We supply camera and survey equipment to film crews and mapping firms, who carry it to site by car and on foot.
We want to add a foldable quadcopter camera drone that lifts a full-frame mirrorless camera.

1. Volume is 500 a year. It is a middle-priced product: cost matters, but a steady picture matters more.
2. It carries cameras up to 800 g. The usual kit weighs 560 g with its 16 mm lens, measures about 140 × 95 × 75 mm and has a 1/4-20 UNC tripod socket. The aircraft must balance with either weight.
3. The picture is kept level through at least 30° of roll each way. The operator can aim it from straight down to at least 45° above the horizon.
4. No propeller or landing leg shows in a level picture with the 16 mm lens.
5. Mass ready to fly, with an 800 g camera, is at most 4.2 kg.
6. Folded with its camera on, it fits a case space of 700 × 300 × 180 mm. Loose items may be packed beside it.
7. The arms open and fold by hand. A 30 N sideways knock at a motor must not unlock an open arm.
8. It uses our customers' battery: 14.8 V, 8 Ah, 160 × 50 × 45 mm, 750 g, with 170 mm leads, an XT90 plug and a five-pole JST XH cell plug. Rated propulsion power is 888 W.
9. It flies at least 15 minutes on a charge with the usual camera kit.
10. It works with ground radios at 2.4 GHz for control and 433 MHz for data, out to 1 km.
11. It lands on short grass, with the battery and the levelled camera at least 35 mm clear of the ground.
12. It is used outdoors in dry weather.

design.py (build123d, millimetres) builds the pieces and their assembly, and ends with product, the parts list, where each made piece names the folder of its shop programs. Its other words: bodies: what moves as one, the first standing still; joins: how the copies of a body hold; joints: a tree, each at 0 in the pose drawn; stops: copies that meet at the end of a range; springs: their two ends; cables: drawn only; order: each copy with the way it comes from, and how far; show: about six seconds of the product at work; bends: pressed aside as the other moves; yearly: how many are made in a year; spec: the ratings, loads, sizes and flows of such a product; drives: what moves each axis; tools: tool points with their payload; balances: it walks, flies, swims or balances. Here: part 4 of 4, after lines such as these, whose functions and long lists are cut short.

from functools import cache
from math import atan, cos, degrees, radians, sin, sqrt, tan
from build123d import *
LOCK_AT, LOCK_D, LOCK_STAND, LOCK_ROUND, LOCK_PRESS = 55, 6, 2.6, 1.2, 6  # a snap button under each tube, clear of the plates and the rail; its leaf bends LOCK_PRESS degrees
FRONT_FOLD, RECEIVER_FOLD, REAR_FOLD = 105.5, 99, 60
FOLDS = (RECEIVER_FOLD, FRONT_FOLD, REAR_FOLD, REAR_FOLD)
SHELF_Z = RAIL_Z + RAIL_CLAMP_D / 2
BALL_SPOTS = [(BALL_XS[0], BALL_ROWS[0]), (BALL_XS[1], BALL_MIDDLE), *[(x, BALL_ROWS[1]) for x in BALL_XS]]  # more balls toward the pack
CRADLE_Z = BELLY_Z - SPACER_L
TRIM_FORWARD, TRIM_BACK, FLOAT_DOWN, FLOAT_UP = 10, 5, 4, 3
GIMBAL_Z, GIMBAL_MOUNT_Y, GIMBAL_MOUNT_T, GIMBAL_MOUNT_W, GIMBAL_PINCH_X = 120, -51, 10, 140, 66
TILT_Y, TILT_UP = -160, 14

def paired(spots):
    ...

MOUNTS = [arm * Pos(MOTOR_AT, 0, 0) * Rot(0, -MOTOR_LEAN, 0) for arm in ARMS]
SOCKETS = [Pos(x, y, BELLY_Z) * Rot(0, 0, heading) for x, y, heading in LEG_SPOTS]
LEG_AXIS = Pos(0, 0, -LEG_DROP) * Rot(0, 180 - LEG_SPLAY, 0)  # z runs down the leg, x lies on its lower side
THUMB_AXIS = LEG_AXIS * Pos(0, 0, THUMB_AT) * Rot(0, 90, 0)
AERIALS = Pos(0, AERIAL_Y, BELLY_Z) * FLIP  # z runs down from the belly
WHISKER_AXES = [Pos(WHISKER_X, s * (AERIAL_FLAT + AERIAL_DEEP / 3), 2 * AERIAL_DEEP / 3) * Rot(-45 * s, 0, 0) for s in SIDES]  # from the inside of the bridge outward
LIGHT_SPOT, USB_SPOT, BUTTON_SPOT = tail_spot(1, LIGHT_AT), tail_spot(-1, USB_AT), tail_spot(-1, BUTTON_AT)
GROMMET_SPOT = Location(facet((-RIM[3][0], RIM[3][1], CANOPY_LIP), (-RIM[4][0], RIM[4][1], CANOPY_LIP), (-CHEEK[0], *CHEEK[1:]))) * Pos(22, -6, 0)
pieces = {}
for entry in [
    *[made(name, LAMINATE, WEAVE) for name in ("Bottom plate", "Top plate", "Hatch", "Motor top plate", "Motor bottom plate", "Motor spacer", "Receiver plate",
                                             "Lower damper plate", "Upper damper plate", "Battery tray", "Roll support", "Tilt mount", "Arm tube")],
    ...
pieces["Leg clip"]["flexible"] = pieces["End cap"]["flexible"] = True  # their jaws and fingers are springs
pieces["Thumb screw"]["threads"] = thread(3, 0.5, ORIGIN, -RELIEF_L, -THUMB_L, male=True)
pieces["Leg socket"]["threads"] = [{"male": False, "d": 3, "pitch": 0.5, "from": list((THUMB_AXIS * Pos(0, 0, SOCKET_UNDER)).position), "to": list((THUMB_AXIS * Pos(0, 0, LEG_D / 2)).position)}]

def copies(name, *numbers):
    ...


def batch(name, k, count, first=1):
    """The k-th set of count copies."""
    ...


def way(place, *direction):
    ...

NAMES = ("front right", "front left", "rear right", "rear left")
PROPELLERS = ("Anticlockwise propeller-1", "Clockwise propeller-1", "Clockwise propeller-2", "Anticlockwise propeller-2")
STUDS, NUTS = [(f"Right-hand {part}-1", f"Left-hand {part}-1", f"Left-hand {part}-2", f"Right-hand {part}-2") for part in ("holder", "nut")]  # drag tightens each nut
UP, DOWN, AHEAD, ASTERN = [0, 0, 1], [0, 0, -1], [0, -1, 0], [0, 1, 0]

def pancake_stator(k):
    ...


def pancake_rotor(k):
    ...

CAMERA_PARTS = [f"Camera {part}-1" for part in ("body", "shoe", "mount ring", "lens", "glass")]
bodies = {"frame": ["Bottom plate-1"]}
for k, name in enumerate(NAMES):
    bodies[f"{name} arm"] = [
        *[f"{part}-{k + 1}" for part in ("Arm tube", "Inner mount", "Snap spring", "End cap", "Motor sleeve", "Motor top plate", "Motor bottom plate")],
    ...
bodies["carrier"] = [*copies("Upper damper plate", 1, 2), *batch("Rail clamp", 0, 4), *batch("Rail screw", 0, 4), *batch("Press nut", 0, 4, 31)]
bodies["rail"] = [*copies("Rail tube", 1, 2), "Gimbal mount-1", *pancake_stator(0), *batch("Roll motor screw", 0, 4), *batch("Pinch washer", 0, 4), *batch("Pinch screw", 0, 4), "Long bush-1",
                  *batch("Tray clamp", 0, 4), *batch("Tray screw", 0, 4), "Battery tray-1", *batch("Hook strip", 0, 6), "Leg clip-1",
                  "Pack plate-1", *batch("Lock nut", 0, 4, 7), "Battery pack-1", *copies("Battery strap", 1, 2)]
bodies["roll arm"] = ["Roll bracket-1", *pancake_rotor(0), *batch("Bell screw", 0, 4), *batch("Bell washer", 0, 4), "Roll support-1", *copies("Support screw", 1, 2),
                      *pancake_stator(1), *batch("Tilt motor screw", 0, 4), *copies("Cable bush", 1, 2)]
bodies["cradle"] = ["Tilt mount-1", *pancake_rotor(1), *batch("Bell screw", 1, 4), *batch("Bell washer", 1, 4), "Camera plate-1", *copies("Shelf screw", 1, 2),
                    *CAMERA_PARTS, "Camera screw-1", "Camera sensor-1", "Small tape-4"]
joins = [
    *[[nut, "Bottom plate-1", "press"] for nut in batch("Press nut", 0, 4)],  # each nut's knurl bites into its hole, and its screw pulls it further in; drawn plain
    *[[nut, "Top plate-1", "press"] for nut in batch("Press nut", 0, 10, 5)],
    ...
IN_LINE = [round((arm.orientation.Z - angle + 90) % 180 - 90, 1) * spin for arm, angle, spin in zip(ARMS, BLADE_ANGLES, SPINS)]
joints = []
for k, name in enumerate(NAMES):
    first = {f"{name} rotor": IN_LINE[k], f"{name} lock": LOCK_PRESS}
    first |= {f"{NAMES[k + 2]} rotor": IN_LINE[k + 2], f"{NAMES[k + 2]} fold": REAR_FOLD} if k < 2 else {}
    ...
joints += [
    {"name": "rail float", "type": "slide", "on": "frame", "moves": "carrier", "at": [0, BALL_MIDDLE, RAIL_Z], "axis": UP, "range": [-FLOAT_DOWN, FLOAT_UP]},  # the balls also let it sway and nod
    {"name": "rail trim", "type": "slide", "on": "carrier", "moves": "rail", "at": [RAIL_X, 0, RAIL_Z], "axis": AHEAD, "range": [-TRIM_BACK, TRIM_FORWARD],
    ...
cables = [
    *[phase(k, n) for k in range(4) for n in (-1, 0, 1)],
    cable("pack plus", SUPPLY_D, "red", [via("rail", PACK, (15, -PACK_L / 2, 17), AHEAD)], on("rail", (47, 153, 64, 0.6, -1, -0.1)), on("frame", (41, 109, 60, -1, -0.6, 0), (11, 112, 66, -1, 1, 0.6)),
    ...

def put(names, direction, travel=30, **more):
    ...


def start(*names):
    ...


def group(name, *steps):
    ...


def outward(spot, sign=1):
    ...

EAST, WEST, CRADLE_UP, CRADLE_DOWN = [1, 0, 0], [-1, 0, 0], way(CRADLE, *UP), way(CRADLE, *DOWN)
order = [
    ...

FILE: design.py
    group("rail", start("Gimbal mount-1"), put("Long bush-1", ASTERN), put(pancake_stator(0) + pancake_rotor(0), AHEAD), put(batch("Roll motor screw", 0, 4), ASTERN), put(copies("Rail tube", 1, 2), ASTERN),
          put(batch("Pinch washer", 0, 4), DOWN), put(batch("Pinch screw", 0, 4), DOWN), put("@dampers 1", ASTERN, 320), put("@dampers 2", ASTERN, 320), put("@tray", ASTERN, 170),
          put("Leg clip-1", DOWN), put("@bracket", AHEAD), put(batch("Bell washer", 0, 4), AHEAD), put(batch("Bell screw", 0, 4), AHEAD),
          put("@cradle", AHEAD, 60), put(batch("Tilt motor screw", 0, 4), EAST)),
    put("@rail", DOWN, 70), put(batch("Lower spacer screw", 0, 8), DOWN),
    *[step for n, socket in enumerate(SOCKETS, 1) for step in (
        put(f"Leg-{n}", way(socket * LEG_AXIS, *UP)), put(f"Thumb screw-{n}", way(socket * THUMB_AXIS, *UP), 8), put(f"Foot-{n}", way(socket * LEG_AXIS, *UP)))],
    group("aerials", start("Aerial bridge-1"), put("Aerial jack-1", UP), put("Jack nut-1", DOWN), *[put(f"Aerial tube-{n}", way(AERIALS * axis, *UP)) for n, axis in enumerate(WHISKER_AXES, 1)]),
    put("Plate grommet-1", DOWN, 8), put("Plate grommet-2", UP),  # they close round the leads once the SMA plug has passed the bare holes
    put("@aerials", DOWN), put(copies("Bridge screw", 1, 2), DOWN), put("Stub aerial-1", DOWN),
    group("hatch", start("Hatch-1"), put("Hatch grommet-1", UP), put("Tape-2", DOWN), put("Gimbal controller-1", DOWN)),
    put("@hatch", UP, 45), put(copies("Thumb screw", 4, 5), UP),  # its leads are plugged while it is held up
    put(copies("Tape", 3, 4, 5), UP), put(["Autopilot-1", "Control receiver-1", "Data radio-1"], UP),
    group("canopy", start("Canopy-1"), put("Small tape-3", DOWN, 50), put("I2C hub-1", DOWN, 50), put("Grommet-1", outward(GROMMET_SPOT)),
          *[step for k, (module, spot) in enumerate((("Status light-1", LIGHT_SPOT), ("USB socket-1", USB_SPOT))) for step in (
              put(module, outward(spot, -1)), put(batch("Tail screw", k, 2), outward(spot)), put(batch("Tail nut", k, 2), outward(spot, -1)))],
          put("Safety button-1", outward(BUTTON_SPOT)), put("Button nut-1", outward(BUTTON_SPOT, -1))),
    put("@canopy", UP, 50), put(batch("Canopy screw", 0, 4), UP),
    put(CAMERA_PARTS, CRADLE_UP, 100), put("Camera screw-1", CRADLE_DOWN), put("Small tape-4", CRADLE_UP), put("Camera sensor-1", CRADLE_UP),
    {"put": ["Battery pack-1"], "path": [[0, 0, -5], [0, 200, 0]]}, {"put": copies("Battery strap", 1, 2), "in_place": "threaded"},
    {"put": ["Cell plug-1"], "path": [[0, 7, 0], [0, 0, -60]]}, {"put": ["Battery plug-1"], "path": [[0, 0, -12], [15, 0, 0], [0, 0, -80]]},
    *[put(part, way(MOUNTS[k], *UP), 35) for k in range(4) for part in (PROPELLERS[k], f"Propeller washer-{k + 1}", NUTS[k])],
]


def flying(turns, **gimbal):
    return {"move": {**{f"{name} rotor": 360 * turns for name in NAMES}, **gimbal}, "seconds": 1, "steady": True}


def parking(turns):
    """The rotors run down until the propellers lie along their arms, and the locks are pressed."""
    return {"move": {**{f"{name} rotor": 360 * turns + angle for name, angle in zip(NAMES, IN_LINE)}, **{f"{name} lock": LOCK_PRESS for name in NAMES}, "tilt": TILT_UP, "roll": 0}, "seconds": 1}


def folding(*arms):
    return {"move": {f"{NAMES[k]} fold": FOLDS[k] for k in arms}, "seconds": 1}


product = {
    "name": "Folding camera quadcopter",
    "yearly": 500,
    "pieces": pieces,
    "bodies": bodies,
    "joins": joins,
    "joints": joints,
    "bends": [[pad, f"Arm tube-{n}"] for n in (1, 2) for pad in copies("Parking pad", n, n + 2)] + [[f"Buffer-{n}", f"Arm tube-{n}"] for n in range(1, 5)],
    "springs": [{"copy": f"Damper ball-{n}", "from": ["frame", [*spot, CRADLE_Z]], "to": ["carrier", [*spot, SHELF_Z]]} for n, spot in enumerate(paired(BALL_SPOTS), 1)],
    "stops": [*[{"joint": f"{name} fold", "at": 0, "between": [f"Arm tube-{k + 1}", f"Outer mount-{k + 1}"]} for k, name in enumerate(NAMES)],
              *[{"joint": f"{name} fold", "at": REAR_FOLD, "between": [f"Inner mount-{k + 3}", f"Stop nut-{k + 1}"]} for k, name in enumerate(NAMES[2:])],
              {"joint": "rail trim", "at": -TRIM_BACK, "between": ["Gimbal mount-1", "Rail clamp-3"]},
              {"joint": "rail trim", "at": TRIM_FORWARD, "between": ["Battery tray-1", "Upper damper plate-2"]},
              {"joint": "rail float", "at": -FLOAT_DOWN, "between": ["Rail tube-2", "Lower damper plate-2"]},
              {"joint": "rail float", "at": FLOAT_UP, "between": ["Rail screw-3", "Bottom plate-1"]}],
    "drives": [*[{"joint": f"{name} rotor", "by": [f"Motor base-{k + 1}", f"Motor bell-{k + 1}"], "rated": 0.24, "peak": 0.35, "speed": 53000, "brake": False} for k, name in enumerate(NAMES)],
               *[{"joint": name, "by": [f"Gimbal motor base-{n}", f"Gimbal motor bell-{n}"], "rated": 0.15, "peak": 0.25, "speed": speed, "brake": False}
                 for n, name, speed in ((1, "roll", 120), (2, "tilt", 60))]],
    "tools": [{"on": "Camera plate-1", "at": [0, TILT_Y, GIMBAL_Z], "payload_kg": 0.8}],  # the rating includes the camera that is drawn
    "balances": True,
    "cables": cables,
    "order": order,
    "show": [flying(3, tilt=TILT_UP + 90), flying(7, tilt=TILT_UP, roll=25), flying(11, tilt=-45, roll=-25), parking(13), folding(2, 3), folding(0, 1)],
    "spec": {"grams": 3510,
             "volts": 14.8, "watts": 888},
}
